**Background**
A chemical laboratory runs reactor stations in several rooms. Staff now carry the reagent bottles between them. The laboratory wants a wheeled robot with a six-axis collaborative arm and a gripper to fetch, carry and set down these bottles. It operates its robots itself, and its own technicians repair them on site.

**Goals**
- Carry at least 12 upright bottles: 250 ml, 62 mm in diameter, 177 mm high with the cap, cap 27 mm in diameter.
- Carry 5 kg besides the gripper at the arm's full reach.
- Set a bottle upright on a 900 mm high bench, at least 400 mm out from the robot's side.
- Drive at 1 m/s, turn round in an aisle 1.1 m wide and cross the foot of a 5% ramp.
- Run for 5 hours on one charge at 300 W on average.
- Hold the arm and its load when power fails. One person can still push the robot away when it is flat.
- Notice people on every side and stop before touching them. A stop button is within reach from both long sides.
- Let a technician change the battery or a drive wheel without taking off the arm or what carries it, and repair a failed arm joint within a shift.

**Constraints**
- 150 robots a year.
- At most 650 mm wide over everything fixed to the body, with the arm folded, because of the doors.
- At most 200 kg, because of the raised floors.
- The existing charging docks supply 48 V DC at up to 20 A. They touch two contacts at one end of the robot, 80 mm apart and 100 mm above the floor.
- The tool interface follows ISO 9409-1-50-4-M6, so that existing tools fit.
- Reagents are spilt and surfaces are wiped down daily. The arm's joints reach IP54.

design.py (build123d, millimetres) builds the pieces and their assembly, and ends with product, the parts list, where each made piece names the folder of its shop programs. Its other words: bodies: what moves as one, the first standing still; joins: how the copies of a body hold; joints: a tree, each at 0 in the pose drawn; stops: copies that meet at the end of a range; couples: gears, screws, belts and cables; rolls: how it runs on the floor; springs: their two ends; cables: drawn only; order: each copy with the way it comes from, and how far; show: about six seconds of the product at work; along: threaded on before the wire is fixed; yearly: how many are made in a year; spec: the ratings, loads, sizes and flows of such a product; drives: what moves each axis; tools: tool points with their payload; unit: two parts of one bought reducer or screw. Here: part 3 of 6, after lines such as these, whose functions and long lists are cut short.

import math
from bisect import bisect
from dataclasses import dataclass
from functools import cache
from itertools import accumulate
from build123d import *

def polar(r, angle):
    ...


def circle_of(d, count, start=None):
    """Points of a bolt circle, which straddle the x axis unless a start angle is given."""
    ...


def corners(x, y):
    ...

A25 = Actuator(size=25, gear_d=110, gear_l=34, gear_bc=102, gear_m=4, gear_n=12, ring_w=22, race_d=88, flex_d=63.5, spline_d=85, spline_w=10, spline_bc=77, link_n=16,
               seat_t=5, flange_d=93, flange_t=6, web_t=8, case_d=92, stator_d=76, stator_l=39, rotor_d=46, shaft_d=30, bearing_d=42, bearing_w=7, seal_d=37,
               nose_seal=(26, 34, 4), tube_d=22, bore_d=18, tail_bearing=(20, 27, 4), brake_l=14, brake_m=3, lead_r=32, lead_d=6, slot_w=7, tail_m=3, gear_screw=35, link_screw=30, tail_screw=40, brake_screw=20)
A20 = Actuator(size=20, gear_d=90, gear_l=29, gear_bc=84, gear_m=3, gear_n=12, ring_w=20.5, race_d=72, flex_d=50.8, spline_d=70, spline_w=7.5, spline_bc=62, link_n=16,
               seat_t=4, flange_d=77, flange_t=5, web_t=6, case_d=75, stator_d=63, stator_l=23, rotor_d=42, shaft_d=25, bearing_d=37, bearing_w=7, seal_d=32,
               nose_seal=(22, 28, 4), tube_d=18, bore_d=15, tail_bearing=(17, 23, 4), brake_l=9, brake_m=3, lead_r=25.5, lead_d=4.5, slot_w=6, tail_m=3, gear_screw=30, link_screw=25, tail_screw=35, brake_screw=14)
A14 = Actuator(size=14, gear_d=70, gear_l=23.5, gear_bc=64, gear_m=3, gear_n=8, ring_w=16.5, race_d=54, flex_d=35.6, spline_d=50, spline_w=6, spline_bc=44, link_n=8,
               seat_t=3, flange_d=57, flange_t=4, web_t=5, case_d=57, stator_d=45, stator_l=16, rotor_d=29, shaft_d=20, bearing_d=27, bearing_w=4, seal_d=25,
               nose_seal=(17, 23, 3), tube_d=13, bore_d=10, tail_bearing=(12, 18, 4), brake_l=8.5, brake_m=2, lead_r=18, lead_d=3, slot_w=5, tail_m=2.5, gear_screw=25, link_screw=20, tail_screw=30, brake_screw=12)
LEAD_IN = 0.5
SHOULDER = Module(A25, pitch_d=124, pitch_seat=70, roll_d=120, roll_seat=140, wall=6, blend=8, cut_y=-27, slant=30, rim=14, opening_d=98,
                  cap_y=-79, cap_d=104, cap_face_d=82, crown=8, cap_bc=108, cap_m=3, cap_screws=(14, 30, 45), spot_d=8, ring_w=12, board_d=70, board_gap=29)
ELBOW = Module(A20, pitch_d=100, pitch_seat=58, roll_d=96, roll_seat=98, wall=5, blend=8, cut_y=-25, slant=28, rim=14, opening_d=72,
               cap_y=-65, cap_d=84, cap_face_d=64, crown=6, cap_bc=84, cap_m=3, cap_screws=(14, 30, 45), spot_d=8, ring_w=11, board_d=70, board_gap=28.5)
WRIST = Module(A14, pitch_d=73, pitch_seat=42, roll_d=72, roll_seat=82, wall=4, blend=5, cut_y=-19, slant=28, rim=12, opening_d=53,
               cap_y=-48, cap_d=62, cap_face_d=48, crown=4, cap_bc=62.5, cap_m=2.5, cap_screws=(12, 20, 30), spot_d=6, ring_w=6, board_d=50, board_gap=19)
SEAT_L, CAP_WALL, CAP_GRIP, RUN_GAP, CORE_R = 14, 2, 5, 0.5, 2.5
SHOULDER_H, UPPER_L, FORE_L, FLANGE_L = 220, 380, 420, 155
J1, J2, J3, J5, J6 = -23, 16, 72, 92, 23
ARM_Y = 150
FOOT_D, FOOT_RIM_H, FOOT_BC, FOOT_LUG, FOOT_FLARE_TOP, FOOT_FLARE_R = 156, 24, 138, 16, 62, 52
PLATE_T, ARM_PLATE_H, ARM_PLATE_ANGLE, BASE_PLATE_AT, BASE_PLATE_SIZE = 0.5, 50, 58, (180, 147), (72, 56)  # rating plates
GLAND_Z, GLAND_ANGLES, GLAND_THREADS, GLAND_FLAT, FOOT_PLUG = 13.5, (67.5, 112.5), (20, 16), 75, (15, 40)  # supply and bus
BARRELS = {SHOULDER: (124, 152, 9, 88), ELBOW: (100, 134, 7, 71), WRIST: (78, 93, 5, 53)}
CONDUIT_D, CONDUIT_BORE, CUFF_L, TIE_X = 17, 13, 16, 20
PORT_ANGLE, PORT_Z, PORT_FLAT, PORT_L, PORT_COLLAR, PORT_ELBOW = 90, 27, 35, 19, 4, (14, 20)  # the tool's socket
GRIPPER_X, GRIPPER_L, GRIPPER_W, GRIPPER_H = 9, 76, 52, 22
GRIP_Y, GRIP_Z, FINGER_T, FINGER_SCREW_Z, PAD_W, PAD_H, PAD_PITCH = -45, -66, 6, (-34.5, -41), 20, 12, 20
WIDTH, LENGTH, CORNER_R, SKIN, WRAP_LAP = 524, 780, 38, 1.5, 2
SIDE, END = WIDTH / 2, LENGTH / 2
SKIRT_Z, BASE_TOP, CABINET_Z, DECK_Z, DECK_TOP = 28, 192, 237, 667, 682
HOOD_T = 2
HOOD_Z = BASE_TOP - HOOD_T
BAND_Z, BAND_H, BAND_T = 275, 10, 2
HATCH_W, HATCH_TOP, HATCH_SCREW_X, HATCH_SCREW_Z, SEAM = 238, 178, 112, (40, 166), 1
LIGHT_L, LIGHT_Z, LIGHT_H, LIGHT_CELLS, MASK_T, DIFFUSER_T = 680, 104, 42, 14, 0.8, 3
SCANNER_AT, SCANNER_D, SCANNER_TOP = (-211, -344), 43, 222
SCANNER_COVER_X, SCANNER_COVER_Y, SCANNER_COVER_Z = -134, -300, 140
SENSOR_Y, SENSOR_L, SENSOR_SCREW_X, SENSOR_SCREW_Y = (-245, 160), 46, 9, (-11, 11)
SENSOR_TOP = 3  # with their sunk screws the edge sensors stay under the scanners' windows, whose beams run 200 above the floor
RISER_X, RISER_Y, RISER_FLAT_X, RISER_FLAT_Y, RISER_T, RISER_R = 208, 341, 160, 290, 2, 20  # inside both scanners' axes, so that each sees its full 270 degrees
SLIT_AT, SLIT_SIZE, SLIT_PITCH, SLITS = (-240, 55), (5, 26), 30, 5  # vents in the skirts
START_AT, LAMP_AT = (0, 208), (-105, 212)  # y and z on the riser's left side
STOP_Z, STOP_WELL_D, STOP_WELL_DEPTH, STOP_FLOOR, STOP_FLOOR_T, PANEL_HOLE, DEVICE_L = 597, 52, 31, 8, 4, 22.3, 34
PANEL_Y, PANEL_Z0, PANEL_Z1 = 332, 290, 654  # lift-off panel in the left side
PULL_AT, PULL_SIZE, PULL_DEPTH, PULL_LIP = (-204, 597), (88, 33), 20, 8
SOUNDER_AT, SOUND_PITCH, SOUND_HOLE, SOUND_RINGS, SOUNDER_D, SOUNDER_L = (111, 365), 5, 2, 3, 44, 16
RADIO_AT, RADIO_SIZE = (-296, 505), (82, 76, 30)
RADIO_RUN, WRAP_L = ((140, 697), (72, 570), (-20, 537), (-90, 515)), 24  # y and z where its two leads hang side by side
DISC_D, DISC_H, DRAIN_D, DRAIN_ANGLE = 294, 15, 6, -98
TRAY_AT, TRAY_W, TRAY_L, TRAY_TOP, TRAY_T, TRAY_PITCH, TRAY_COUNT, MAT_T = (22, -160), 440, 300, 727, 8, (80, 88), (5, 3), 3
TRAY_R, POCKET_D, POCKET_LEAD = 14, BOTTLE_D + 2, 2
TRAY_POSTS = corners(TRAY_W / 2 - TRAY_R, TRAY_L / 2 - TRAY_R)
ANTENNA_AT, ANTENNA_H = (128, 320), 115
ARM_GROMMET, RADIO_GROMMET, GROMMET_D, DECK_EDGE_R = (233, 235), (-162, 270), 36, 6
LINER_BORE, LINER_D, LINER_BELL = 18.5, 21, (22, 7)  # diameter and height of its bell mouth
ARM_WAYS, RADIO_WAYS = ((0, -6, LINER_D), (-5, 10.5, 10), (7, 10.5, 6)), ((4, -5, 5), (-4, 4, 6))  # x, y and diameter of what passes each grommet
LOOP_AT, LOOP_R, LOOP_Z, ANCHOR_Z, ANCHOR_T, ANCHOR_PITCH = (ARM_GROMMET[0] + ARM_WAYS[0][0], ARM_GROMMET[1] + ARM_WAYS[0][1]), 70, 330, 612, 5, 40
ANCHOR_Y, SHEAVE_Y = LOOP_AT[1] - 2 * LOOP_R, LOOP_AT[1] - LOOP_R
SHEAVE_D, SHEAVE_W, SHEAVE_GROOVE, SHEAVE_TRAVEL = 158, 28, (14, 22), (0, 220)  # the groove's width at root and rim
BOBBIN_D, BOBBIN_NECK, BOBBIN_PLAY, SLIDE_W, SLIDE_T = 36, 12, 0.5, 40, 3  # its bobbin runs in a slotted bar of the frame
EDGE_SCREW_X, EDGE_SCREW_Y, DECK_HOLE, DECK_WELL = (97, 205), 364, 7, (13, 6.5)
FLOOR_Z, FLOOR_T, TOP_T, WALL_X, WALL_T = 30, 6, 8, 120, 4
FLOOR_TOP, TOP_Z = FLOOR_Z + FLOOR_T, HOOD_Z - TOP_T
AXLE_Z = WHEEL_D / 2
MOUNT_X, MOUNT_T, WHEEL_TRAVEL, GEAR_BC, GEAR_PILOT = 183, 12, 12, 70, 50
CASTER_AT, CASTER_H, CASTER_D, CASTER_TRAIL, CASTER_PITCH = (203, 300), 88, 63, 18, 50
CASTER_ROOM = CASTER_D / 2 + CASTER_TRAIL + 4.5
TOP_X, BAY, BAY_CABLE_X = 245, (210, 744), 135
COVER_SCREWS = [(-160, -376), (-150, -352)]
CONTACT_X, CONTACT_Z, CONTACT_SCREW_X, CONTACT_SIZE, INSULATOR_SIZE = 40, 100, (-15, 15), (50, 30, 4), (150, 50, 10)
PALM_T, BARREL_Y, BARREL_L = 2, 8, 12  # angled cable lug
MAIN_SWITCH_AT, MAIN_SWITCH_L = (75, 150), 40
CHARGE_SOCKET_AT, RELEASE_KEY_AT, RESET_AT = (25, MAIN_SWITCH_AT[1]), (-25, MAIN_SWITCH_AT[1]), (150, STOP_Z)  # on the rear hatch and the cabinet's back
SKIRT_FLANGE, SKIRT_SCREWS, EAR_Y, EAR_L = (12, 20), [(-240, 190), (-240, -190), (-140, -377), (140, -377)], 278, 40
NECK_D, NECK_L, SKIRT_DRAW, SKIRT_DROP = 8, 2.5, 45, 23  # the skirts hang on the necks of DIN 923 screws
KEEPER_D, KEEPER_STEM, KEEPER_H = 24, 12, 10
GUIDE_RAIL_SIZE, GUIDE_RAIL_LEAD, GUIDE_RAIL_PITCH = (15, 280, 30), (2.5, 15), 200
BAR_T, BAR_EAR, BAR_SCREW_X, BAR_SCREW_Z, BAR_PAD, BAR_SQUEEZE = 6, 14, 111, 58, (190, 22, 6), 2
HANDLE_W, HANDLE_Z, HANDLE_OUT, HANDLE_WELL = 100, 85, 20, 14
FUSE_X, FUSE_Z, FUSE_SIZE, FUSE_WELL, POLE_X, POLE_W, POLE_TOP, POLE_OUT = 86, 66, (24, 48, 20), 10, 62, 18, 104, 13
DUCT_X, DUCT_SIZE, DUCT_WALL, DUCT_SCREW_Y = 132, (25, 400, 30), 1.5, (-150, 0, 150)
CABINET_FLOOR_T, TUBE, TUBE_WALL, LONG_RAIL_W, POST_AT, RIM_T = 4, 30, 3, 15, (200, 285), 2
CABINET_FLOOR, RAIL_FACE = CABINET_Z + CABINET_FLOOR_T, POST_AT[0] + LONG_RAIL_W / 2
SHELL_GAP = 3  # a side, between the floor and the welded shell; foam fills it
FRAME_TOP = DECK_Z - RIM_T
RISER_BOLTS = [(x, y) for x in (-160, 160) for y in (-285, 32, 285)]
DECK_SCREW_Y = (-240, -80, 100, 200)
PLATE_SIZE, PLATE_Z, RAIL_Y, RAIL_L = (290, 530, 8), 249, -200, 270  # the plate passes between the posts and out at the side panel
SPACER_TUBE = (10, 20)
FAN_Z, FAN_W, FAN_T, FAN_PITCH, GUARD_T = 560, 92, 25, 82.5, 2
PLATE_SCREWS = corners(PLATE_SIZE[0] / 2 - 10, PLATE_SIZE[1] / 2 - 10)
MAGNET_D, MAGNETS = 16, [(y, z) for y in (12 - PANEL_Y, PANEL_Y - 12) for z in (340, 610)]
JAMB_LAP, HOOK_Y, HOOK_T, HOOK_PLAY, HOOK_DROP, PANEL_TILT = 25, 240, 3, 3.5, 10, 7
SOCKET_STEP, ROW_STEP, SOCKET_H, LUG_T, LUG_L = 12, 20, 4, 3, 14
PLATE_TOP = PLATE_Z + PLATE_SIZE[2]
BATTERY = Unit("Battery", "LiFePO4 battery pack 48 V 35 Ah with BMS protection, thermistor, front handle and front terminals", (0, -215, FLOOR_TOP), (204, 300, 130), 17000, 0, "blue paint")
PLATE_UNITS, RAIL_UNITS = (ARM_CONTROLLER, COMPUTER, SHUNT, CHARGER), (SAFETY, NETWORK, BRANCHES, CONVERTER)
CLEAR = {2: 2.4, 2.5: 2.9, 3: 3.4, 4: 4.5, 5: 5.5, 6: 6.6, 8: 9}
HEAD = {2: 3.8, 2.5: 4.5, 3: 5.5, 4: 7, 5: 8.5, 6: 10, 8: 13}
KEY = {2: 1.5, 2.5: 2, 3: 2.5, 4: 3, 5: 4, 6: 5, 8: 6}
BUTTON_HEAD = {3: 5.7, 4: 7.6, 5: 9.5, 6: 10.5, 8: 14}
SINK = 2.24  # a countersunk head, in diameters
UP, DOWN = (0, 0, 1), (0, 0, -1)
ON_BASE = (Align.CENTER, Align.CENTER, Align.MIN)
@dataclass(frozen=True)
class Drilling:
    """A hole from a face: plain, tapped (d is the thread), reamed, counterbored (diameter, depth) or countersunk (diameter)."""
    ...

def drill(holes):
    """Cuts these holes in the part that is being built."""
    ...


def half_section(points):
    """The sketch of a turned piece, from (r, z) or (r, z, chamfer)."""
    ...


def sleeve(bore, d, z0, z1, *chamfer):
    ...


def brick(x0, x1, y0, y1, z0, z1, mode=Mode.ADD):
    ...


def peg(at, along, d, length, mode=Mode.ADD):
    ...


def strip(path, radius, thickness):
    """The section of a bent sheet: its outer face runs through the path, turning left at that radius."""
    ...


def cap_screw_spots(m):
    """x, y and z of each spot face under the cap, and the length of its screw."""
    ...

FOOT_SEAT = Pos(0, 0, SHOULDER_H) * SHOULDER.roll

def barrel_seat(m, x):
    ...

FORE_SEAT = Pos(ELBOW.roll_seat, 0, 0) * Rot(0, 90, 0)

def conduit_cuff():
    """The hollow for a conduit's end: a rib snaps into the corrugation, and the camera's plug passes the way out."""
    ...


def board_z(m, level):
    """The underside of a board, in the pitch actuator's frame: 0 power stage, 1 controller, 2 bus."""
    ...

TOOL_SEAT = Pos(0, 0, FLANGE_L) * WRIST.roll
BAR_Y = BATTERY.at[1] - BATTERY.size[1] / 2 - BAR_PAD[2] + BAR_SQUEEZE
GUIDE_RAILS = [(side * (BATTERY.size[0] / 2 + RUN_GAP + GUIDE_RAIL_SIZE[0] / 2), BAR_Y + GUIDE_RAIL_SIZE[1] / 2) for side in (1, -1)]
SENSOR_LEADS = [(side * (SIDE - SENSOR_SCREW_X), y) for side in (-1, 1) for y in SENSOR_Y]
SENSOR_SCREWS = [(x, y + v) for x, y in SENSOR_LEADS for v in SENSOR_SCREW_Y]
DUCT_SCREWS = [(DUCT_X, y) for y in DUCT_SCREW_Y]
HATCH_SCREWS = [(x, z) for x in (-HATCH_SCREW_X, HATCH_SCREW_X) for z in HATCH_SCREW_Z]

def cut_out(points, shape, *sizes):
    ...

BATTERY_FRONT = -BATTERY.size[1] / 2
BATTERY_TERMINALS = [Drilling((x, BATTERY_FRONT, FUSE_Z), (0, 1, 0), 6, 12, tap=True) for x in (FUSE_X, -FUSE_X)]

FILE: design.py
@cache
def make_battery():
    w, length, h = BATTERY.size
    with BuildPart() as battery:
        Box(w, length, h, align=ON_BASE)
        chamfer(battery.edges().filter_by(Axis.Y).group_by(Axis.Z)[-1], 3)
        Box(w - 8, length + 2 * LUG_L, LUG_T, align=ON_BASE)
        brick(-HANDLE_W / 2, HANDLE_W / 2, BATTERY_FRONT - HANDLE_OUT, BATTERY_FRONT, HANDLE_Z - 7, HANDLE_Z + 7)  # a bow handle over a well for the fingers
        brick(8 - HANDLE_W / 2, HANDLE_W / 2 - 8, BATTERY_FRONT - HANDLE_OUT + 7, BATTERY_FRONT + HANDLE_WELL, HANDLE_Z - 35, HANDLE_Z + 35, Mode.SUBTRACT)
        for x in (POLE_X, -POLE_X):  # keyed sockets for minus and the BMS
            brick(x - POLE_W / 2, x + POLE_W / 2, BATTERY_FRONT - HANDLE_OUT, BATTERY_FRONT, HANDLE_Z - 7, POLE_TOP)
        drill(BATTERY_TERMINALS)
    return battery.part


@cache
def make_terminal_fuse():
    """An insulated holder with the lead's keyed socket on top; z = 0 is the battery's face."""
    with BuildPart() as fuse:
        with BuildSketch():
            with Locations((0, POLE_TOP - FUSE_Z)):
                RectangleRounded(*FUSE_SIZE[:2], 3, align=(Align.CENTER, Align.MAX))
        extrude(amount=FUSE_SIZE[2])
        drill([Drilling((0, 0, FUSE_SIZE[2]), DOWN, CLEAR[6], FUSE_SIZE[2], counterbore=(12, FUSE_WELL))])
    return fuse.part


@cache
def make_duct():
    """The leads are pressed in between its lips."""
    w, length, h = DUCT_SIZE
    with BuildPart() as duct:
        Box(w, length, h, align=ON_BASE)
        brick(DUCT_WALL - w / 2, w / 2 - DUCT_WALL, -length, length, DUCT_WALL, h - DUCT_WALL, Mode.SUBTRACT)
        brick(-2.5, 2.5, -length, length, h / 2, h, Mode.SUBTRACT)
        drill([Drilling((0, y, h), DOWN, CLEAR[4], h, counterbore=(12, h / 2)) for y in DUCT_SCREW_Y])
    return duct.part


KEEPER_PROFILE = [(CLEAR[5] / 2, 0), (KEEPER_STEM / 2, 0, 0.3), (KEEPER_STEM / 2, LUG_T + 0.4), (KEEPER_D / 2, LUG_T + 0.4, 1.5), (KEEPER_D / 2, KEEPER_H, LEAD_IN), (CLEAR[5] / 2, KEEPER_H)]


@cache
def make_battery_keeper():
    """The battery's rear lug slides under its rim and stops at its stem."""
    with BuildPart() as keeper:
        revolve(half_section(KEEPER_PROFILE), Axis.Z)
    return keeper.part


GUIDE_RAIL_HOLES = ([Drilling((0, end * GUIDE_RAIL_PITCH / 2, 0), UP, 5, 12, tap=True, blind=True) for end in (-1, 1)]
                    + [Drilling((BAR_SCREW_X - GUIDE_RAILS[0][0], end * GUIDE_RAIL_SIZE[1] / 2, BAR_SCREW_Z - FLOOR_TOP), (0, -end, 0), 5, 12, tap=True, blind=True) for end in (-1, 1)])
BAR_SCREWS = [(-BAR_SCREW_X, BAR_SCREW_Z), (BAR_SCREW_X, BAR_SCREW_Z)]
BAR_LOW, BAR_TOP = FLOOR_TOP + LUG_T + RUN_GAP, BAR_SCREW_Z + BAR_EAR / 2


@cache
def make_battery_rail():
    """Both ends have the lead-in and the bar's thread, so that it serves either side."""
    (w, length, h), (lead, ramp) = GUIDE_RAIL_SIZE, GUIDE_RAIL_LEAD
    half = [(w / 2, length / 2), (lead - w / 2, length / 2), (-w / 2, length / 2 - ramp)]
    with BuildPart() as rail:
        with BuildSketch():
            Polygon(*half, *[(x, -y) for x, y in half[::-1]], align=None)
        extrude(amount=h)
        drill(GUIDE_RAIL_HOLES)
    return rail.part


@cache
def make_battery_bar():
    """It stands over the battery's front lug, and its pad presses the battery against the keepers. Its two screws face the hatch."""
    with BuildPart() as bar:
        with BuildSketch():
            with Locations((0, (BAR_LOW + BAR_TOP) / 2)):
                RectangleRounded(BATTERY.size[0], BAR_TOP - BAR_LOW, 2)
            with Locations((0, BAR_SCREW_Z)):
                RectangleRounded(2 * BAR_SCREW_X + BAR_EAR - 1, BAR_EAR, 3)
            cut_out(BAR_SCREWS, Circle, CLEAR[5] / 2)
        extrude(amount=BAR_T)
    return bar.part


@cache
def make_battery_pad():
    with BuildPart() as pad:
        Box(*BAR_PAD, align=ON_BASE)
    return pad.part


# ---------------------------------------------------------------- hood of the base
def half_wrap(out=0):
    """The path of a panel over the left side, two corners and the front. Half a turn gives its twin."""
    return [(-SIDE - out, END - CORNER_R - WRAP_LAP), (-SIDE - out, -END - out), (SIDE + out, -END - out), (SIDE + out, -END + CORNER_R + WRAP_LAP)]


def scanner_corner(gap=0):
    """The corner of the hood that comes off for the scanner."""
    x, y = SCANNER_COVER_X - gap, SCANNER_COVER_Y - gap
    return [(-SIDE - 5, -END - 5), (x, -END - 5), (x, -RISER_Y - 3 - gap), (-RISER_FLAT_X - 2 - gap, -RISER_Y - 3 - gap), (-RISER_X + 4 - gap, y), (-SIDE - 5, y)]


SKIRT_PATH = [(-SIDE, half_wrap()[0][1] - SEAM), *half_wrap()[1:]]


@cache
def make_skirt():
    """The hatch locks it. With hatch and scanner cover off, it is drawn off its four screws, lowered and taken away sideways, which lays a drive wheel bare."""
    with BuildPart() as skirt:
        extrude(Pos(0, 0, SKIRT_Z) * strip(SKIRT_PATH, CORNER_R, SKIN), HOOD_Z - RUN_GAP - SKIRT_Z, dir=UP)
        brick(-HATCH_W / 2, HATCH_W / 2, -END - 1, -END + 5, 0, HATCH_TOP, Mode.SUBTRACT)
        brick(-SIDE - 1, SCANNER_COVER_X, -END - 1, SCANNER_COVER_Y, SCANNER_COVER_Z, BASE_TOP, Mode.SUBTRACT)
        brick(-SIDE - 1, -SIDE + 5, -LIGHT_L / 2, LIGHT_L / 2, LIGHT_Z - LIGHT_H / 2, LIGHT_Z + LIGHT_H / 2, Mode.SUBTRACT)
        with BuildSketch(Plane.YZ.offset(-SIDE)):
            with Locations(SLIT_AT):
                with GridLocations(SLIT_PITCH, 0, SLITS, 1):
                    SlotOverall(*SLIT_SIZE[::-1], rotation=90)
        extrude(amount=SKIN, mode=Mode.SUBTRACT)
    return skirt.part


@cache
def make_skirt_flange():
    """Welded into the skirt's lower edge. Its open slots slide onto screws that stay in the chassis"""
    w, length, tip, slot = WIDTH - 2 * SKIN, LENGTH - 2 * SKIN, END - CORNER_R - WRAP_LAP, NECK_D + RUN_GAP
    with BuildPart() as flange:
        with BuildSketch(Plane.XY.offset(SKIRT_Z)):
            RectangleRounded(w, length, CORNER_R - SKIN)
            RectangleRounded(w - 2 * SKIRT_FLANGE[0], length - 2 * SKIRT_FLANGE[1], 15, mode=Mode.SUBTRACT)
            Polygon((-SIDE, tip - 2 * SEAM), (-SIDE, -END), (SIDE, -END), (SIDE, -tip), (0, -tip), (0, tip - 2 * SEAM), align=None, mode=Mode.INTERSECT)
            cut_out(corners(*CASTER_AT), Circle, CASTER_ROOM - 1)
            with Locations(*[(x, y - 4) for x, y in SKIRT_SCREWS[:2]]):
                RectangleRounded(28, 25, 3)
            cut_out([(x, y + slot - RUN_GAP / 2) for x, y in SKIRT_SCREWS], SlotOverall, 3 * slot, slot, 90)
            cut_out([(x, y + slot + 1) for x, y in SKIRT_SCREWS], RegularPolygon, slot - 1, 4)  # lead-ins
        extrude(amount=FLOOR_Z - SKIRT_Z)
    return flange.part


@cache
def make_skirt_screw():
    """DIN 923, M6; z = 0 is the neck's seat"""
    with BuildPart() as screw:
        revolve(half_section([(0, -9), (3, -9, 0.6), (3, 0), (NECK_D / 2, 0), (NECK_D / 2, NECK_L), (6.5, NECK_L), (6.5, NECK_L + 3.1, 0.8), (0, NECK_L + 3.1)]), Axis.Z)
        brick(-7, 7, -0.8, 0.8, NECK_L + 1.5, NECK_L + 4, Mode.SUBTRACT)
    return screw.part


SENSORS = [Pos(x, y, BASE_TOP) * Rot(0, 0, turn) for x, turn in ((-SIDE, 0), (SIDE, 180)) for y in SENSOR_Y]


@cache
def make_hood_top():
    with BuildPart() as top:
        with BuildSketch(Plane.XY.offset(HOOD_Z)):
            RectangleRounded(WIDTH, LENGTH, CORNER_R)
            cut_out([(0, 0)], RectangleRounded, BAY[0], 2 * RISER_Y - 10, 10)
            cut_out(RISER_BOLTS, Circle, CLEAR[8] / 2)
            cut_out(DUCT_SCREWS, Circle, CLEAR[4] / 2)
            cut_out(SENSOR_LEADS, Circle, 3.5)
            cut_out(SENSOR_SCREWS, Circle, 2)
            for angle in (0, 180):
                Polygon(*scanner_corner(), align=None, rotation=angle, mode=Mode.SUBTRACT)
        extrude(amount=HOOD_T)
    return top.part


@cache
def make_scanner_cover():
    z = SCANNER_COVER_Z + 2 * SEAM
    with BuildPart() as cover:
        with BuildSketch(Plane.XY.offset(z)):
            RectangleRounded(WIDTH, LENGTH, CORNER_R)
            Polygon(*scanner_corner(SEAM), align=None, mode=Mode.INTERSECT)
        extrude(amount=BASE_TOP - z)
        with BuildSketch(Plane.XY.offset(z)):
            RectangleRounded(WIDTH - 2 * HOOD_T, LENGTH - 2 * HOOD_T, CORNER_R - HOOD_T)
        extrude(amount=HOOD_Z - z, mode=Mode.SUBTRACT)
        drill([Drilling((*SCANNER_AT, BASE_TOP), DOWN, SCANNER_D + 4, HOOD_T)] + [Drilling((x, y, BASE_TOP), DOWN, CLEAR[3], HOOD_T) for x, y in COVER_SCREWS])
    return cover.part


INSULATOR_SCREWS = [(0, CONTACT_Z - 15), (0, CONTACT_Z + 15)]
CONTACTS = [(-CONTACT_X, CONTACT_Z), (CONTACT_X, CONTACT_Z)]

@cache
def make_hatch(rear=False):
    with BuildPart() as hatch:
        with BuildSketch(Plane.XZ.offset(END)):
            with Locations((0, (SKIRT_Z + HATCH_TOP - SEAM) / 2)):
                RectangleRounded(HATCH_W - 2 * SEAM, HATCH_TOP - SEAM - SKIRT_Z, 2)
            cut_out(HATCH_SCREWS, Circle, CLEAR[4] / 2)
            if rear:  # charging contacts, main switch, charge socket and brake release
                cut_out(INSULATOR_SCREWS, Circle, CLEAR[4] / 2)
                cut_out(CONTACTS, RectangleRounded, 44, 32, 8)
                cut_out([MAIN_SWITCH_AT, CHARGE_SOCKET_AT, RELEASE_KEY_AT], Circle, PANEL_HOLE / 2)
        extrude(amount=-SKIN)
    return hatch.part


INSULATOR_HOLES = [Drilling((x, z, INSULATOR_SIZE[2]), DOWN, 4, INSULATOR_SIZE[2], tap=True) for x, z in INSULATOR_SCREWS + [(x + u, z) for x, z in CONTACTS for u in CONTACT_SCREW_X]]
CONTACT_HOLES = [Drilling((x, 0, CONTACT_SIZE[2]), DOWN, CLEAR[4], CONTACT_SIZE[2], sink=SINK * 4) for x in CONTACT_SCREW_X]
TERMINAL_HOLES = [Drilling((0, 0, 0), UP, 5, CONTACT_SIZE[2], tap=True)]


@cache
def make_insulator():
    with BuildPart() as block:
        with BuildSketch():
            with Locations((0, CONTACT_Z)):
                RectangleRounded(*INSULATOR_SIZE[:2], 6)
            cut_out(CONTACTS, SlotOverall, 24, 13, 90)  # each keeps its lug from turning
        extrude(amount=INSULATOR_SIZE[2])
        drill(INSULATOR_HOLES)
    return block.part


@cache
def make_charging_contact():
    with BuildPart() as contact:
        with BuildSketch():
            RectangleRounded(*CONTACT_SIZE[:2], 4)
        extrude(amount=CONTACT_SIZE[2])
        drill(CONTACT_HOLES + TERMINAL_HOLES)
    return contact.part


@cache
def make_cable_lug():
    with BuildPart() as lug:
        with BuildSketch():
            Circle(5)
            with Locations((0, BARREL_Y / 2)):
                Rectangle(5, BARREL_Y)
            Circle(2.65, mode=Mode.SUBTRACT)
        extrude(amount=-PALM_T)
        peg((0, BARREL_Y, 0), DOWN, 5.5, BARREL_L)
    return lug.part


@cache
def make_light_mask():
    """Two rows of triangles that point up and down in turn."""
    step, high, web = (LIGHT_L - 24) / LIGHT_CELLS, LIGHT_H / 2 - 5.5, 3
    with BuildPart() as mask:
        with BuildSketch():
            Rectangle(LIGHT_L - SEAM, LIGHT_H - SEAM)
            for count, (foot, tip) in ((LIGHT_CELLS, (1, high)), (LIGHT_CELLS - 1, (high, 1))):
                for angle in (0, 180):
                    with GridLocations(step, 0, count, 1):
                        Polygon(*[(web - step / 2, foot), (step / 2 - web, foot), (0, tip)][:: 1 if tip > foot else -1], align=None, rotation=angle, mode=Mode.SUBTRACT)
        extrude(amount=MASK_T)
    return mask.part


@cache
def make_diffuser():
    with BuildPart() as diffuser:
        with BuildSketch():
            RectangleRounded(LIGHT_L + 4, LIGHT_H + 20, 3)
        extrude(amount=-DIFFUSER_T)
    return diffuser.part


@cache
def make_light_bar():
    with BuildPart() as bar:
        brick(10 - LIGHT_L / 2, LIGHT_L / 2 - 10, -15, 15, -DIFFUSER_T - 7, -DIFFUSER_T)
    return bar.part


@cache
def make_edge_sensor():
    """It sits on the hood's edge and looks outward and down."""
    with BuildPart() as sensor:
        with BuildSketch(Plane.XZ):
            Polygon((14, 0), (14, SENSOR_TOP), (-2, SENSOR_TOP), (-13, -14), (-3, -24), (-0.5, -22), (-0.5, 0), align=None)
        extrude(amount=SENSOR_L / 2, both=True)
        peg((SENSOR_SCREW_X, 0, 0), DOWN, 5, HOOD_T + TOP_T + 1)  # the lead's moulded bush
        drill([Drilling((SENSOR_SCREW_X, y, SENSOR_TOP), DOWN, CLEAR[3], SENSOR_TOP, sink=SINK * 3) for y in SENSOR_SCREW_Y])
    return sensor.part


@cache
def make_base_plate():
    """The rating plate on the skirt."""
    with BuildPart() as plate:
        with BuildSketch(Plane.XZ.offset(END)):
            with Locations(BASE_PLATE_AT):
                RectangleRounded(*BASE_PLATE_SIZE, 1.5)
        extrude(amount=PLATE_T)
    return plate.part


# ---------------------------------------------------------------- riser and cabinet
RISER_PATH = [(-RISER_X, RISER_FLAT_Y - 20), (-RISER_X, -RISER_FLAT_Y), (-RISER_FLAT_X, -RISER_Y), (RISER_FLAT_X, -RISER_Y), (RISER_X, -RISER_FLAT_Y), (RISER_X, 20 - RISER_FLAT_Y)]


@cache
def make_riser(left=False):
    with BuildPart() as riser:
        extrude(Pos(0, 0, BASE_TOP) * strip(RISER_PATH, RISER_R, RISER_T), CABINET_Z - BASE_TOP, dir=UP)
        if left:
            drill([Drilling((-RISER_X, *at), (1, 0, 0), d, RISER_T) for at, d in ((START_AT, PANEL_HOLE), (LAMP_AT, 8.3))])
    return riser.part


@cache
def make_riser_spacer():
    with BuildPart() as spacer:
        revolve(half_section(sleeve(*SPACER_TUBE, 0, CABINET_Z - BASE_TOP)), Axis.Z)
    return spacer.part


CABINET_FLOOR_HOLES = [Drilling((x, y, CABINET_FLOOR), DOWN, 4, CABINET_FLOOR_T, tap=True) for x, y in PLATE_SCREWS]


@cache
def make_cabinet_floor():
    inset = SKIN + SHELL_GAP
    with BuildPart() as floor:
        with BuildSketch(Plane.XY.offset(CABINET_Z)):
            RectangleRounded(WIDTH - 2 * inset, LENGTH - 2 * inset, CORNER_R - inset)
            cut_out(RISER_BOLTS, Circle, CLEAR[8] / 2)
            cut_out([(0, 0)], RectangleRounded, BAY[0], 2 * RISER_Y - 20, 20)
        extrude(amount=CABINET_FLOOR_T)
        drill(CABINET_FLOOR_HOLES)
    return floor.part


POST_L, LONG_RAIL_L, CROSS_RAIL_L = FRAME_TOP - TUBE - CABINET_FLOOR, 2 * POST_AT[1] + TUBE, 2 * POST_AT[0] - LONG_RAIL_W
VENT = (Drilling((0, -TUBE / 2, 0), (0, 1, 0), 5, TUBE_WALL),)
LONG_RAIL_HOLES = [Drilling((0, TUBE / 2, -y), (0, -1, 0), 6, 11, tap=True, blind=True) for y in DECK_SCREW_Y]
ANCHOR_SCREWS = [(ANCHOR_Y + side * ANCHOR_PITCH / 2, FRAME_TOP - TUBE + 8) for side in (-1, 1)]
ANCHOR_HOLES = [Drilling((LONG_RAIL_W / 2, z - FRAME_TOP + TUBE / 2, -y), (-1, 0, 0), 4, 9, tap=True, blind=True) for y, z in ANCHOR_SCREWS]


@cache
def make_frame_tube(length):
    with BuildPart() as tube:
        with BuildSketch():
            RectangleRounded(TUBE, TUBE, TUBE_WALL + 1)
            RectangleRounded(TUBE - 2 * TUBE_WALL, TUBE - 2 * TUBE_WALL, 1, mode=Mode.SUBTRACT)
        extrude(amount=length / 2, both=True)
        drill(VENT)
    return tube.part


@cache
def make_long_rail():
    """Solid bar, since its threads carry the arm's moment"""
    with BuildPart() as rail:
        Box(LONG_RAIL_W, TUBE, LONG_RAIL_L)
        drill(LONG_RAIL_HOLES + ANCHOR_HOLES)
    return rail.part


@cache
def make_conduit_anchor():
    """It hangs on the right rail and holds the conduit's inner end, mouth down"""
    face, mouth = RAIL_FACE, (LOOP_AT[0], ANCHOR_Y, ANCHOR_Z)
    with BuildPart() as anchor:
        with BuildSketch(Plane.YZ.offset(face)):
            with Locations((ANCHOR_Y, ANCHOR_Z)):
                RectangleRounded(ANCHOR_PITCH + 14, ANCHOR_SCREWS[0][1] + 7 - ANCHOR_Z, 5, align=(Align.CENTER, Align.MIN))
        extrude(amount=ANCHOR_T)
        brick(face, mouth[0], ANCHOR_Y - 8, ANCHOR_Y + 8, ANCHOR_Z, ANCHOR_Z + CUFF_L)
        peg(mouth, UP, CONDUIT_D + 7, CUFF_L)
        add(Pos(mouth) * conduit_cuff(), mode=Mode.SUBTRACT)
        drill([Drilling((face, y, z), (1, 0, 0), CLEAR[4], ANCHOR_T) for y, z in ANCHOR_SCREWS])
    return anchor.part


BOBBIN_L = LOOP_AT[0] - SHEAVE_W / 2 - RAIL_FACE + BOBBIN_PLAY
BOBBIN_FLANGE = BOBBIN_L - SLIDE_T - 2 * BOBBIN_PLAY
BOBBIN_PROFILE = [(CLEAR[6] / 2, 0), (BOBBIN_D / 2, 0, LEAD_IN), (BOBBIN_D / 2, BOBBIN_FLANGE, 1), (BOBBIN_NECK / 2, BOBBIN_FLANGE), (BOBBIN_NECK / 2, BOBBIN_L, 0.3), (CLEAR[6] / 2, BOBBIN_L)]
SHEAVE_PROFILE = [(CLEAR[6] / 2, 0), (LOOP_R - CONDUIT_D / 2, 0, 0.3), (LOOP_R - CONDUIT_D / 2, SHEAVE_GROOVE[0] / 2), (SHEAVE_D / 2, SHEAVE_GROOVE[1] / 2, LEAD_IN), (SHEAVE_D / 2, SHEAVE_W / 2, LEAD_IN), (CLEAR[6] / 2, SHEAVE_W / 2)]


@cache
def make_sheave_half():
    """Two of them, face to face, are the weight in the conduit's loop"""
    with BuildPart() as half:
        revolve(half_section(SHEAVE_PROFILE), Axis.Z)
    return half.part


@cache
def make_sheave_bobbin():
    with BuildPart() as bobbin:
        revolve(half_section(BOBBIN_PROFILE), Axis.Z)
    return bobbin.part


@cache
def make_sheave_guide():
    """It stands between the cabinet's floor and the right rail. Its slot's ends stop the sheave"""
    (low, high), slot = SHEAVE_TRAVEL, BOBBIN_NECK + BOBBIN_PLAY
    with BuildPart() as guide:
        with BuildSketch(Plane.YZ.offset(RAIL_FACE)):
            with Locations((SHEAVE_Y, CABINET_FLOOR)):
                Rectangle(SLIDE_W, FRAME_TOP - TUBE / 2 - CABINET_FLOOR, align=(Align.CENTER, Align.MIN))
            cut_out([(SHEAVE_Y, LOOP_Z + (low + high) / 2)], SlotOverall, high - low + BOBBIN_NECK, slot, 90)
        extrude(amount=SLIDE_T)
    return guide.part


STOP_SEAT = Plane((SIDE - CORNER_R, CORNER_R - END, STOP_Z), x_dir=UP, z_dir=(1, -1, 0))
FAN_SCREWS = corners(FAN_PITCH / 2, FAN_PITCH / 2)


@cache
def make_shell(front=True):
    with BuildPart() as shell:
        extrude(Pos(0, 0, CABINET_Z) * strip(half_wrap(), CORNER_R, SKIN), FRAME_TOP - CABINET_Z, dir=UP)
        for distance in (CORNER_R / 2, CORNER_R + 2):  # the stop button's well, cut square to the sheet
            with BuildSketch(STOP_SEAT.offset(distance)):
                with BuildLine():
                    Spline(*[(u, v * distance / STOP_WELL_DEPTH) for u, v in circle_of(STOP_WELL_D, 24, 0)], periodic=True)
                make_face()
        loft(ruled=True, mode=Mode.SUBTRACT)
        if front:
            brick(-SIDE - 1, -SIDE + 5, -PANEL_Y, PANEL_Y, PANEL_Z0, PANEL_Z1, Mode.SUBTRACT)
            with BuildSketch(Plane.XZ.offset(END)):  # the sounder's holes
                with Locations(SOUNDER_AT):
                    for ring in range(SOUND_RINGS + 1):
                        with PolarLocations(ring * SOUND_PITCH, max(1, 6 * ring)):
                            Circle(SOUND_HOLE / 2)
            extrude(amount=-SKIN, mode=Mode.SUBTRACT)
        else:  # the reset button and the fan's outlet in the back, and the fan's inlet in the right side
            with BuildSketch(Plane.XZ.offset(END)):
                with Locations(RESET_AT):
                    Circle(PANEL_HOLE / 2)
                with Locations((0, FAN_Z)):
                    with GridLocations(0, 10, 1, 7):
                        SlotOverall(72, 5)
                    with Locations(*FAN_SCREWS):
                        Circle(CLEAR[4] / 2)
            extrude(amount=-SKIN, mode=Mode.SUBTRACT)
            with BuildSketch(Plane.YZ.offset(-SIDE)):
                with Locations((0, 350)):
                    with GridLocations(90, 10, 3, 4):
                        SlotOverall(72, 5)
            extrude(amount=SKIN, mode=Mode.SUBTRACT)
    return shell.part


DECK_SCREWS = [(x, y) for x in (-POST_AT[0], POST_AT[0]) for y in DECK_SCREW_Y]
EDGE_SCREWS = [at for x in EDGE_SCREW_X for at in corners(x, EDGE_SCREW_Y)]
CLINCH_SHANK = 8.7


@cache
def make_shell_rim():
    with BuildPart() as rim:
        with BuildSketch(Plane.XY.offset(FRAME_TOP)):
            RectangleRounded(WIDTH, LENGTH, CORNER_R)
            cut_out([(0, 0)], RectangleRounded, 2 * POST_AT[0] - TUBE, LENGTH - 80, 15)
            cut_out(DECK_SCREWS, Circle, DECK_HOLE / 2 + 1)
            cut_out(EDGE_SCREWS, Circle, CLINCH_SHANK / 2)
            cut_out([ARM_GROMMET], Circle, GROMMET_D / 2 + 3)
        extrude(amount=RIM_T)
    return rim.part


@cache
def make_clinch_nut():
    with BuildPart() as nut:  # M6
        revolve(half_section([(3, -0.9), (CLINCH_SHANK / 2, -0.9), (CLINCH_SHANK / 2, 0), (5.5, 0), (5.5, 4), (3, 4)]), Axis.Z)
    return nut.part


@cache
def make_shell_seal():
    """Tape round the floor's edge, drawn as it sits: squeezed by a third. It steadies the shell's lower edge"""
    inset = SKIN + SHELL_GAP
    with BuildPart() as seal:
        with BuildSketch(Plane.XY.offset(CABINET_Z)):
            for gap, mode in ((SKIN, Mode.ADD), (inset, Mode.SUBTRACT)):
                RectangleRounded(WIDTH - 2 * gap, LENGTH - 2 * gap, CORNER_R - gap, mode=mode)
        extrude(amount=CABINET_FLOOR_T)
    return seal.part


@cache
def make_sounder():
    r = SOUNDER_D / 2
    with BuildPart() as sounder:
        revolve(half_section([(0, 2), (r - 5, 2), (r - 5, 0), (r, 0), (r, SOUNDER_L, 2), (0, SOUNDER_L)]), Axis.Z)
    return sounder.part


@cache
def make_band():
    with BuildPart() as band:
        extrude(Pos(0, 0, BAND_Z) * strip(half_wrap(BAND_T), CORNER_R + BAND_T, BAND_T), BAND_H, dir=UP)
    return band.part


@cache
def make_jamb():
    with BuildPart() as jamb:
        with BuildSketch(Plane.YZ.offset(SKIN - SIDE)):
            with Locations((0, (PANEL_Z0 + PANEL_Z1) / 2)):
                RectangleRounded(2 * PANEL_Y + 18, PANEL_Z1 - PANEL_Z0 + 18, 3)
                RectangleRounded(2 * (PANEL_Y - JAMB_LAP), PANEL_Z1 - PANEL_Z0 - 2 * JAMB_LAP, 10, mode=Mode.SUBTRACT)
            cut_out(MAGNETS, Circle, MAGNET_D / 2 + 0.1)
        extrude(amount=SKIN)
    return jamb.part


@cache
def make_magnet():
    r = MAGNET_D / 2
    with BuildPart() as magnet:
        revolve(half_section([(0, 0), (r, 0, 0.3), (r, SKIN), (r + 3, SKIN), (r + 3, 6, 1), (0, 6)]), Axis.Z)
    return magnet.part


RADIO_THREADS = [Drilling((-SIDE, RADIO_AT[0], RADIO_AT[1] + z), (-1, 0, 0), 4, 9, tap=True) for z in (-25, 25)]
RADIO_SOCKETS = [(-SIDE - RADIO_SIZE[2] / 2, RADIO_AT[0] + RADIO_SIZE[0] / 2, RADIO_AT[1] + z) for z in (10, -10)]


@cache
def make_side_panel():
    with BuildPart() as panel:
        with BuildSketch(Plane.YZ.offset(-SIDE)):
            with Locations((0, (PANEL_Z0 + PANEL_Z1) / 2 - SEAM)):
                RectangleRounded(2 * (PANEL_Y - SEAM), PANEL_Z1 - PANEL_Z0 - 2 * SEAM, 2)
            cut_out([PULL_AT], Rectangle, PULL_SIZE[0] - 5.8, PULL_SIZE[1] - 5.8)
            cut_out([h.at[1:] for h in RADIO_THREADS], Circle, CLEAR[4] / 2)
        extrude(amount=SKIN)
    return panel.part


@cache
def make_panel_hook():
    """It reaches over the jamb and stops the panel once that has tipped off its magnets; the panel is then lifted out"""
    back = SKIN + HOOK_PLAY
    with BuildPart() as hook:
        with BuildSketch():
            Polygon((0, 1), (back, 1), (back, -HOOK_DROP / 2), (back + 2, -HOOK_DROP), (back + 7, -HOOK_DROP), (back + 7, 9), (3, 21), (0, 21), align=None)
        extrude(amount=HOOK_T)
    return hook.part


@cache
def make_pull():
    """A flush pull with a lip to hook the fingers behind; 36 N there tip the panel off its magnets. z = 0 is the panel's face."""
    w, h = PULL_SIZE[0] / 2, PULL_SIZE[1] / 2
    with BuildPart() as pull:
        brick(-w, w, -h, h, 0, 1.5)
        brick(3 - w, w - 3, 3 - h, h - 3, -PULL_DEPTH, 0)
        brick(12 - w, w - 12, 2.2 - h, h - 2.2, -SKIN - 2, -SKIN)  # barbs
        brick(4.5 - w, w - 4.5, 4.5 - h, h - 4.5, 1.5 - PULL_DEPTH, -1, Mode.SUBTRACT)
        brick(4.5 - w, w - 4.5, 4.5 - h, h - 4.5 - PULL_LIP, -1, 2, Mode.SUBTRACT)
    return pull.part


@cache
def make_radio():
    with BuildPart() as radio:
        with BuildSketch(Plane.YZ.offset(-SIDE)):
            with Locations(RADIO_AT):
                RectangleRounded(*RADIO_SIZE[:2], 5)
        extrude(amount=-RADIO_SIZE[2])
        chamfer(radio.edges().group_by(Axis.X)[0], 2)
        for at in RADIO_SOCKETS:
            peg(at, (0, 1, 0), 11, 12)
        drill(RADIO_THREADS)
    return radio.part


@cache
def make_lead_wrap():
    """It keeps the radio's two leads together."""
    across, thick = sum(way[2] for way in RADIO_WAYS) + 1.5, RADIO_WAYS[1][2] + 0.3
    with BuildPart() as wrap:
        with BuildSketch():
            SlotOverall(across + 3, thick + 3)
            SlotOverall(across, thick, mode=Mode.SUBTRACT)
        extrude(amount=WRAP_L / 2, both=True)
    return wrap.part


@cache
def make_stop_well():
    """A cup behind the cabinet's corner, drawn about the button's axis."""
    r = STOP_WELL_D / 2
    with BuildPart() as well:
        revolve(half_section([(PANEL_HOLE / 2, STOP_FLOOR - STOP_FLOOR_T), (r + 2, STOP_FLOOR - STOP_FLOOR_T, 2), (r + 2, 16), (r + 6, 20), (r + 6, CORNER_R), (r, CORNER_R), (r, STOP_FLOOR, 2), (PANEL_HOLE / 2, STOP_FLOOR)]), Axis.Z)
        with BuildSketch(Plane(STOP_SEAT.location.inverse() * Pos(0, 0, STOP_Z))):
            RectangleRounded(WIDTH - 2 * SKIN - 0.2, LENGTH - 2 * SKIN - 0.2, CORNER_R - SKIN - 0.1)
        extrude(amount=STOP_WELL_D, both=True, mode=Mode.INTERSECT)
    return well.part


@cache
def make_panel_device(kind):
    """A device for a 22 mm hole to IEC 60947-5-1, or an 8 mm lamp; z = 0 is the panel's face."""
    heads = {"stop": [(14, 0), (14, 7), (9, 7), (9, 13), (18, 13), (18, 22, 3), (0, 23)], "start": [(13, 0), (13, 4, 1), (9.5, 4), (9.5, 3), (9, 3), (9, 6, 1), (0, 6)],
             "reset": [(14, 0), (14, 9, 1), (11.5, 9), (11.5, 7), (0, 7)], "key": [(14, 0), (14, 6, 1), (9, 6), (9, 11, 1), (0, 11)], "socket": [(14, 0), (14, 3), (12, 3), (12, 9, 2), (0, 9)],
             "lamp": [(5.5, 0), (5.5, 2), (3, 4), (0, 4.5)]}
    r = 4 if kind == "lamp" else 11
    with BuildPart() as device:
        revolve(half_section([(0, -DEVICE_L), (r - 1.5, -DEVICE_L), (r - 1.5, -12), (r, -12), (r, 0), *heads[kind]]), Axis.Z)
    return device.part


@cache
def make_main_switch():
    """Its neck passes the hatch from behind; z = 0 is the hatch's inner face"""
    with BuildPart() as switch:
        revolve(half_section([(0, -MAIN_SWITCH_L), (20, -MAIN_SWITCH_L, 2), (20, 0), (11, 0), (11, 7, LEAD_IN), (8, 7), (7, 14, 1), (0, 14)]), Axis.Z)
    return switch.part


@cache
def make_panel_nut(d):
    with BuildPart() as nut:
        with BuildSketch():
            RegularPolygon(d / 2 + 1.5, 6, major_radius=False)
            Circle(d / 2, mode=Mode.SUBTRACT)
        extrude(amount=-4)
    return nut.part


FAN_HOLES = [Drilling((x, y, 0), UP, CLEAR[4], FAN_T + GUARD_T) for x, y in FAN_SCREWS]


@cache
def make_fan():
    with BuildPart() as fan:
        with BuildSketch():
            RectangleRounded(FAN_W, FAN_W, 4)
            Circle(FAN_W / 2 - 2, mode=Mode.SUBTRACT)
            Circle(17)
            with PolarLocations(30, 7):
                Rectangle(30, 2)
        extrude(amount=FAN_T)
        drill(FAN_HOLES)
    return fan.part


@cache
def make_fan_guard():
    with BuildPart() as guard:
        with BuildSketch(Plane.XY.offset(FAN_T)):
            RectangleRounded(FAN_W, FAN_W, 4)
            for r in (43, 36, 29, 22):
                Circle(r, mode=Mode.SUBTRACT)
                Circle(r - 5.5)
            for angle in (45, -45):
                Rectangle(FAN_W, 2, rotation=angle)
        extrude(amount=GUARD_T)
        drill(FAN_HOLES)
    return guard.part


LOCK_NUTS = {4: (7, 3.2, 5), 6: (10, 5.2, 7)}  # across the flats, height of the hexagon, whole height


@cache
def make_lock_nut(d):
    flats, low, high = LOCK_NUTS[d]
    with BuildPart() as nut:
        with BuildSketch():
            RegularPolygon(flats / 2, 6, major_radius=False)
        extrude(amount=low)
        peg((0, 0, 0), UP, flats - 0.6, high)
        peg((0, 0, 0), UP, d, high, Mode.SUBTRACT)
    return nut.part


RAIL_SCREWS = [(x, RAIL_Y) for x in (12 - RAIL_L / 2, RAIL_L / 2 - 12)]
PLATE_HOLES = [Drilling((x, y, PLATE_TOP), DOWN, 5, PLATE_SIZE[2], tap=True) for x, y in RAIL_SCREWS + [(u.at[0] + x, u.at[1] + y) for u in PLATE_UNITS for x, y in u.screws]]
PLATE_FIXINGS = [Drilling((x, y, PLATE_TOP), DOWN, CLEAR[4], PLATE_SIZE[2]) for x, y in PLATE_SCREWS]


@cache
def make_electrical_plate():
    with BuildPart() as plate:
        with BuildSketch(Plane.XY.offset(PLATE_Z)):
            RectangleRounded(*PLATE_SIZE[:2], 6)
        extrude(amount=PLATE_SIZE[2])
        drill(PLATE_HOLES + PLATE_FIXINGS)
    return plate.part


@cache
def make_rail():
    half = RAIL_L / 2
    with BuildPart() as rail:
        brick(-half, half, -17.5, 17.5, 6.5, 7.5)
        brick(-half, half, -13.5, 13.5, 0, 7)
        brick(-half, half, -12.5, 12.5, 1, 8, Mode.SUBTRACT)
        drill([Drilling((x, 0, 0), UP, CLEAR[5], 1) for x, _ in RAIL_SCREWS])
    return rail.part


# ---------------------------------------------------------------- deck
DISC_SCREWS = circle_of(DISC_D - 40, 4, 0)
ANTENNAS = [(side * ANTENNA_AT[0], ANTENNA_AT[1]) for side in (-1, 1)]


DECK_FIXINGS = [Drilling((x, y, DECK_TOP), DOWN, DECK_HOLE, DECK_TOP - DECK_Z, counterbore=DECK_WELL) for x, y in DECK_SCREWS + EDGE_SCREWS]


def deck_holes():
    def through(points, d, shift=(0, 0), **how):
        return [Drilling((x + shift[0], y + shift[1], DECK_TOP), DOWN, d, DECK_TOP - DECK_Z, **how) for x, y in points]

    return (through(circle_of(FOOT_BC, 4), CLEAR[8], (0, ARM_Y))
            + [Drilling((x, y + ARM_Y, DECK_TOP), DOWN, 6, 11, ream=True, blind=True) for x, y in circle_of(FOOT_BC, 2, 0)]
            + through(DISC_SCREWS, 5, (0, ARM_Y), tap=True) + through(TRAY_POSTS, 5, TRAY_AT, tap=True) + through(ANTENNAS, 8, tap=True))


@cache
def make_deck():
    with BuildPart() as deck:
        with BuildSketch(Plane.XY.offset(DECK_Z)):
            RectangleRounded(WIDTH, LENGTH, CORNER_R)
        extrude(amount=DECK_TOP - DECK_Z)
        fillet(deck.edges().group_by(Axis.Z)[-1], DECK_EDGE_R)
        drill(deck_holes() + DECK_FIXINGS + [Drilling((*at, DECK_TOP), DOWN, GROMMET_D, DECK_TOP - DECK_Z) for at in (ARM_GROMMET, RADIO_GROMMET)])
    return deck.part


DISC_HOLES = [Drilling((x, y, DISC_H), DOWN, CLEAR[5], DISC_H, sink=SINK * 5) for x, y in DISC_SCREWS]
DISC_DRAIN = Drilling((*polar(DISC_D / 2, DRAIN_ANGLE), DRAIN_D / 2 + 2), (*polar(-1, DRAIN_ANGLE), 0), DRAIN_D, (DISC_D - FOOT_D) / 2)  # it drains the gap round the foot


@cache
def make_foot_disc():
    with BuildPart() as disc:
        with BuildSketch():
            Circle(DISC_D / 2)
            Circle(FOOT_D / 2 + 1, mode=Mode.SUBTRACT)
            with PolarLocations(FOOT_D / 2 + 10, 2, GLAND_ANGLES[0], 2 * (GLAND_ANGLES[1] - GLAND_ANGLES[0])):  # room for the plugs
                SlotOverall(104, 28, mode=Mode.SUBTRACT)
        extrude(amount=DISC_H)
        drill([*DISC_HOLES, DISC_DRAIN])
    return disc.part


@cache
def make_foot_plug(thread):
    r = thread / 2
    with BuildPart() as plug:
        revolve(half_section([(0, -FOOT_PLUG[0]), (r, -FOOT_PLUG[0], 0.8), (r, 0), (r + 1.5, 0), (r + 1.5, 6, 0.8), (r - 0.5, 6), (r - 0.5, 24), (r - 2, FOOT_PLUG[1]), (0, FOOT_PLUG[1])]), Axis.Z)
    return plug.part


TRAY_POCKETS = [(TRAY_PITCH[0] * (i - (TRAY_COUNT[0] - 1) / 2), TRAY_PITCH[1] * (k - (TRAY_COUNT[1] - 1) / 2)) for k in range(TRAY_COUNT[1]) for i in range(TRAY_COUNT[0])]
TRAY_HOLES = [Drilling((x, y, TRAY_T), DOWN, CLEAR[5], TRAY_T) for x, y in TRAY_POSTS]


@cache
def make_tray():
    with BuildPart() as tray:
        with BuildSketch():
            RectangleRounded(TRAY_W, TRAY_L, TRAY_R)
        extrude(amount=TRAY_T)
        drill(TRAY_HOLES + [Drilling((x, y, TRAY_T), DOWN, POCKET_D, TRAY_T, sink=POCKET_D + 2 * POCKET_LEAD) for x, y in TRAY_POCKETS])
    return tray.part


@cache
def make_deck_cover():
    with BuildPart() as cover:
        with BuildSketch():
            RectangleRounded(TRAY_W, TRAY_L + 20, TRAY_R)
            cut_out(TRAY_POSTS, Circle, CLEAR[5] / 2)
        extrude(amount=MAT_T)
    return cover.part


TRAY_POST_PROFILE = sleeve(CLEAR[5], 15, 0, TRAY_TOP - TRAY_T - DECK_TOP - MAT_T)


@cache
def make_tray_post():
    with BuildPart() as post:
        revolve(half_section(TRAY_POST_PROFILE), Axis.Z)
    return post.part


@cache
def make_grommet(ways):
    """Drawn as fitted. It grips each cable or liner and keeps spills out of the cabinet; its lip catches under the deck."""
    r, under = GROMMET_D / 2, DECK_Z - DECK_TOP
    with BuildPart() as grommet:
        revolve(half_section([(0, under - 3), (r - 1, under - 3), (r + 0.8, under), (r, under), (r, 0), (r + 4, 0), (r + 4, 4, 1.5), (0, 4)]), Axis.Z)
        drill([Drilling((x, y, 4), DOWN, d, 7 - under) for x, y, d in ways])
    return grommet.part


LINER_PROFILE = [(LINER_BORE / 2, -24, 0.5), (LINER_D / 2, -24, 0.5), (LINER_D / 2, 0), (LINER_D / 2 + 1.5, 0), (LINER_D / 2 + 1.5, LINER_BELL[1], 0.3),
                 (LINER_BELL[0] / 2, LINER_BELL[1]), (LINER_BORE / 2 + 0.5, LINER_BELL[1] / 2), (LINER_BORE / 2, -1)]


@cache
def make_conduit_liner():
    with BuildPart() as liner:
        revolve(half_section(LINER_PROFILE), Axis.Z)
    return liner.part


@cache
def make_antenna():
    with BuildPart() as antenna:
        revolve(half_section([(0, -16), (4, -16, 0.6), (4, 0), (15, 0), (15, 5), (6, 14), (4, 38), (2.5, 44), (2, ANTENNA_H, 1), (0, ANTENNA_H)]), Axis.Z)
    return antenna.part


# ---------------------------------------------------------------- screws
@cache
def make_screw(standard, d, length):
    """z = 0 is the face that bears, or the top of a countersunk head."""
    r, tip = d / 2, min(0.12 * d, 0.6)
    if standard == "ISO4762":
        head = [(r, 0), (HEAD[d] / 2, 0), (HEAD[d] / 2, d, 0.1 * d), (0, d)]
    elif standard == "ISO7380":
        head = [(r, 0), (BUTTON_HEAD[d] / 2, 0), (BUTTON_HEAD[d] / 2, 0.1 * d), (0.4 * BUTTON_HEAD[d], 0.33 * d), (0.42 * d, 0.55 * d), (0, 0.55 * d)]
    else:
        head = [(r, r - SINK * r), (SINK * r, 0), (0, 0)]
    with BuildPart() as screw:
        revolve(half_section([(0, -length), (r, -length, tip), *head]), Axis.Z)
        with BuildSketch(Plane.XY.offset(head[-1][1])):
            RegularPolygon(KEY[d] / 2 if standard == "ISO4762" else 0.32 * d, 6, major_radius=False)
        extrude(amount=-d * (0.55 if standard == "ISO4762" else 0.35), mode=Mode.SUBTRACT)
    return screw.part


# ---------------------------------------------------------------- places
FOOT_AT = Pos(0, ARM_Y, DECK_TOP)
SHOULDER_AT = FOOT_AT * Rot(0, 0, J1) * Pos(0, 0, SHOULDER_H)
UPPER_AT = SHOULDER_AT * Rot(0, J2 - 90, 0)
FORE_AT = UPPER_AT * Pos(UPPER_L, 0, 0) * Rot(0, J3, 0)
ELBOW_AT = FORE_AT * Rot(0, -90, 0)
WRIST_AT = FORE_AT * Pos(FORE_L, 0, 0) * Rot(0, J5 - 90, 0)
TOOL_AT = WRIST_AT * Pos(0, 0, -FLANGE_L) * Rot(0, 0, J6)
MODULE_AT = {SHOULDER: SHOULDER_AT, ELBOW: ELBOW_AT, WRIST: WRIST_AT}
# Both actuators of a size, from the base out: as their housings hold them, and as their links do
SEATS = {A25: [SHOULDER_AT * SHOULDER.roll, SHOULDER_AT * SHOULDER.pitch], A20: [ELBOW_AT * ELBOW.pitch, ELBOW_AT * ELBOW.roll], A14: [WRIST_AT * WRIST.pitch, WRIST_AT * WRIST.roll]}
OUTPUTS = {A25: [FOOT_AT * FOOT_SEAT, UPPER_AT * barrel_seat(SHOULDER, 0)], A20: [UPPER_AT * barrel_seat(ELBOW, UPPER_L), FORE_AT * FORE_SEAT], A14: [FORE_AT * barrel_seat(WRIST, FORE_L), TOOL_AT * TOOL_SEAT]}
COVER_AT = {m: link * Pos(x, BARRELS[m][1], 0) * Rot(-90, 0, 0) for m, link, x in ((SHOULDER, UPPER_AT, 0), (ELBOW, UPPER_AT, UPPER_L), (WRIST, FORE_AT, FORE_L))}
HERE, BACK, OVER = Location(), Rot(0, 0, 180), Rot(180, 0, 0)
BOTH = [HERE, BACK]
AXLES = [turn * Pos(MOUNT_X, 0, AXLE_Z) * Plane.YZ.location for turn in BOTH]
CASTERS = [Pos(x, y, 0) for x, y in corners(*CASTER_AT)]
BAR = Plane.XZ.offset(-BAR_Y).location
FUSES = [Pos(BATTERY.at) * Pos(terminal.at) * Plane.XZ.location for terminal in BATTERY_TERMINALS]
SCANNERS = [turn * Pos(*SCANNER_AT, 0) for turn in BOTH]
LEFT = Plane((0, 0, 0), x_dir=(0, -1, 0), z_dir=(-1, 0, 0)).location
LIGHTS = [turn * Pos(SKIN - SIDE, 0, LIGHT_Z) * LEFT for turn in BOTH]
HATCHES = [turn * Plane.XZ.offset(END).location for turn in BOTH]
CONTACTS_AT = [HATCHES[1] * Pos(x, z, INSULATOR_SIZE[2]) for x, z in CONTACTS]
STOPS = [turn * STOP_SEAT.location for turn in BOTH]

START, LAMP, MAIN_SWITCH = Pos(-RISER_X, *START_AT) * LEFT, Pos(-RISER_X, *LAMP_AT) * LEFT, HATCHES[1] * Pos(*MAIN_SWITCH_AT, -SKIN)
SHEAVE = Pos(LOOP_AT[0], SHEAVE_Y, LOOP_Z) * LEFT
BOBBIN = SHEAVE * Pos(0, 0, SHEAVE_W / 2)
CHARGE_SOCKET, RELEASE_KEY, RESET = (HATCHES[1] * Pos(*at) for at in (CHARGE_SOCKET_AT, RELEASE_KEY_AT, RESET_AT))
PANEL_NUTS = [*((at, STOP_FLOOR - STOP_FLOOR_T) for at in STOPS), (START, -RISER_T), (MAIN_SWITCH, SKIN + 4), *((at, -SKIN) for at in (CHARGE_SOCKET, RELEASE_KEY, RESET))]
FAN = Pos(0, END - SKIN, FAN_Z) * Rot(90, 0, 0)
TRAY = Pos(*TRAY_AT, DECK_TOP)
SOUNDER = Pos(SOUNDER_AT[0], SKIN - END, SOUNDER_AT[1]) * Rot(-90, 0, 0)
RADIO_X = -SIDE - RADIO_SIZE[2] / 2
WRAPS = [Plane(Vector(RADIO_X, *a) * (1 - share) + Vector(RADIO_X, *b) * share, x_dir=(1, 0, 0), z_dir=Vector(0, *b) - Vector(0, *a)).location for a, b, share in ((*RADIO_RUN[:2], 0.75), (*RADIO_RUN[2:], 0.5))]
FOOT_SOCKETS = [FOOT_AT * Rot(0, 0, angle) * Pos(GLAND_FLAT, 0, GLAND_Z) * Rot(0, 90, 0) for angle in GLAND_ANGLES]
GRIP = TOOL_AT * Pos(GRIPPER_X, GRIP_Y, 0)
PORT = TOOL_AT * Rot(0, 0, PORT_ANGLE) * Pos(PORT_FLAT, 0, PORT_Z) * Rot(0, 90, 0)
UPPER_PLUG, FORE_PLUG = Pos(UPPER_L - 36, 121, 0), Pos(174, 25, 0) * Rot(0, 0, 45)  # in their links


def spots(frames, points, z, turn=HERE):
    return [frame * Pos(x, y, z) * turn for frame in frames for x, y in points]


def over(holes, lift, frame=HERE):
    """Places of screws whose heads bear so far in front of these holes."""
    return [frame * Plane(h.at, z_dir=-Vector(h.along)).offset(lift).location for h in holes]


SCREWS = {  # standard, thread, length. All that go into metal are set with medium threadlocker; gear and link screws are class 12.9; the wrist's gear screws get 1.2 N m.
    **{f"{use} screw {a.size}": ("ISO4762", d, length) for a in SEATS
       for use, d, length in (("Gear", a.gear_m, a.gear_screw), ("Link", a.gear_m, a.link_screw), ("Tail", a.tail_m, a.tail_screw), ("Brake", a.brake_m, a.brake_screw))},
    **{f"{kind} {which} screw": ("ISO4762", m.cap_m, length) for kind, m in (("Cap", SHOULDER), ("Wrist cap", WRIST)) for which, length in zip(("short", "middle", "long"), m.cap_screws)},
    "Board screw": ("ISO4762", 3, 5), "Spreader screw": ("ISO4762", 3, 12), "Encoder screw": ("ISO4762", 2, 6), "Cover screw": ("ISO4762", 2.5, 6), "Forearm cover screw": ("ISO4762", 3, 30),
    "Clamp screw": ("ISO4762", 3, 25), "Adapter screw": ("ISO10642", 6, 16), "Gripper screw": ("ISO4762", 3, 25), "Finger screw": ("ISO4762", 3, 12), "Bracket screw": ("ISO4762", 3, 10),
    "Camera screw": ("ISO10642", 3, 8), "Foot bolt": ("ISO4762", 8, 30), "Disc screw": ("ISO10642", 5, 25), "Tray screw": ("ISO7380", 5, 55), "Deck screw": ("ISO4762", 6, 20),
    "Riser bolt": ("ISO4762", 8, 60), "Plate screw": ("ISO4762", 4, 20), "Unit screw": ("ISO4762", 5, 8), "Fan screw": ("ISO7380", 4, 35), "Radio screw": ("ISO7380", 4, 8),
    "Hatch screw": ("ISO7380", 4, 6), "Insulator screw": ("ISO7380", 4, 10), "Contact screw": ("ISO10642", 4, 14), "Sensor screw": ("ISO10642", 3, 10), "Scanner cover screw": ("ISO7380", 3, 8),
    "Scanner screw": ("ISO4762", 3, 10), "Shelf screw": ("ISO4762", 4, 8), "Caster screw": ("ISO4762", 5, 8), "Rod screw": ("ISO7380", 6, 16), "Gearmotor screw": ("ISO4762", 5, 20),
    "Axle screw": ("ISO4762", 5, 12), "Seat screw": ("ISO10642", 6, 20), "Guide screw": ("ISO4762", 5, 20), "Keeper screw": ("ISO4762", 5, 16), "Controller screw": ("ISO4762", 5, 10),
    "Rail screw": ("ISO7380", 5, 16), "Bar screw": ("ISO4762", 5, 16), "Terminal screw": ("ISO7380", 5, 6), "Anchor screw": ("ISO4762", 4, 12),
    "Retaining screw": ("ISO4762", 2, 16), "Flange screw": ("ISO4762", 2.5, 6), "Clip screw": ("ISO7380", 3, 8), "Sheave bolt": ("ISO4762", 6, 55), "Fuse screw": ("ISO7380", 6, 20), "Duct screw": ("ISO7380", 4, 10),
}


def screws(name, places):
    return [at * make_screw(*SCREWS[name]) for at in places]


def cap_screw_places(modules, which):
    return [MODULE_AT[m] * Pos(x, y + CAP_GRIP - length, z) * Rot(90, 0, 0) for m in modules for x, y, z, length in cap_screw_spots(m) if length == m.cap_screws[which]]


def board_at(m, level):
    return MODULE_AT[m] * m.pitch * Pos(0, 0, board_z(m, level))
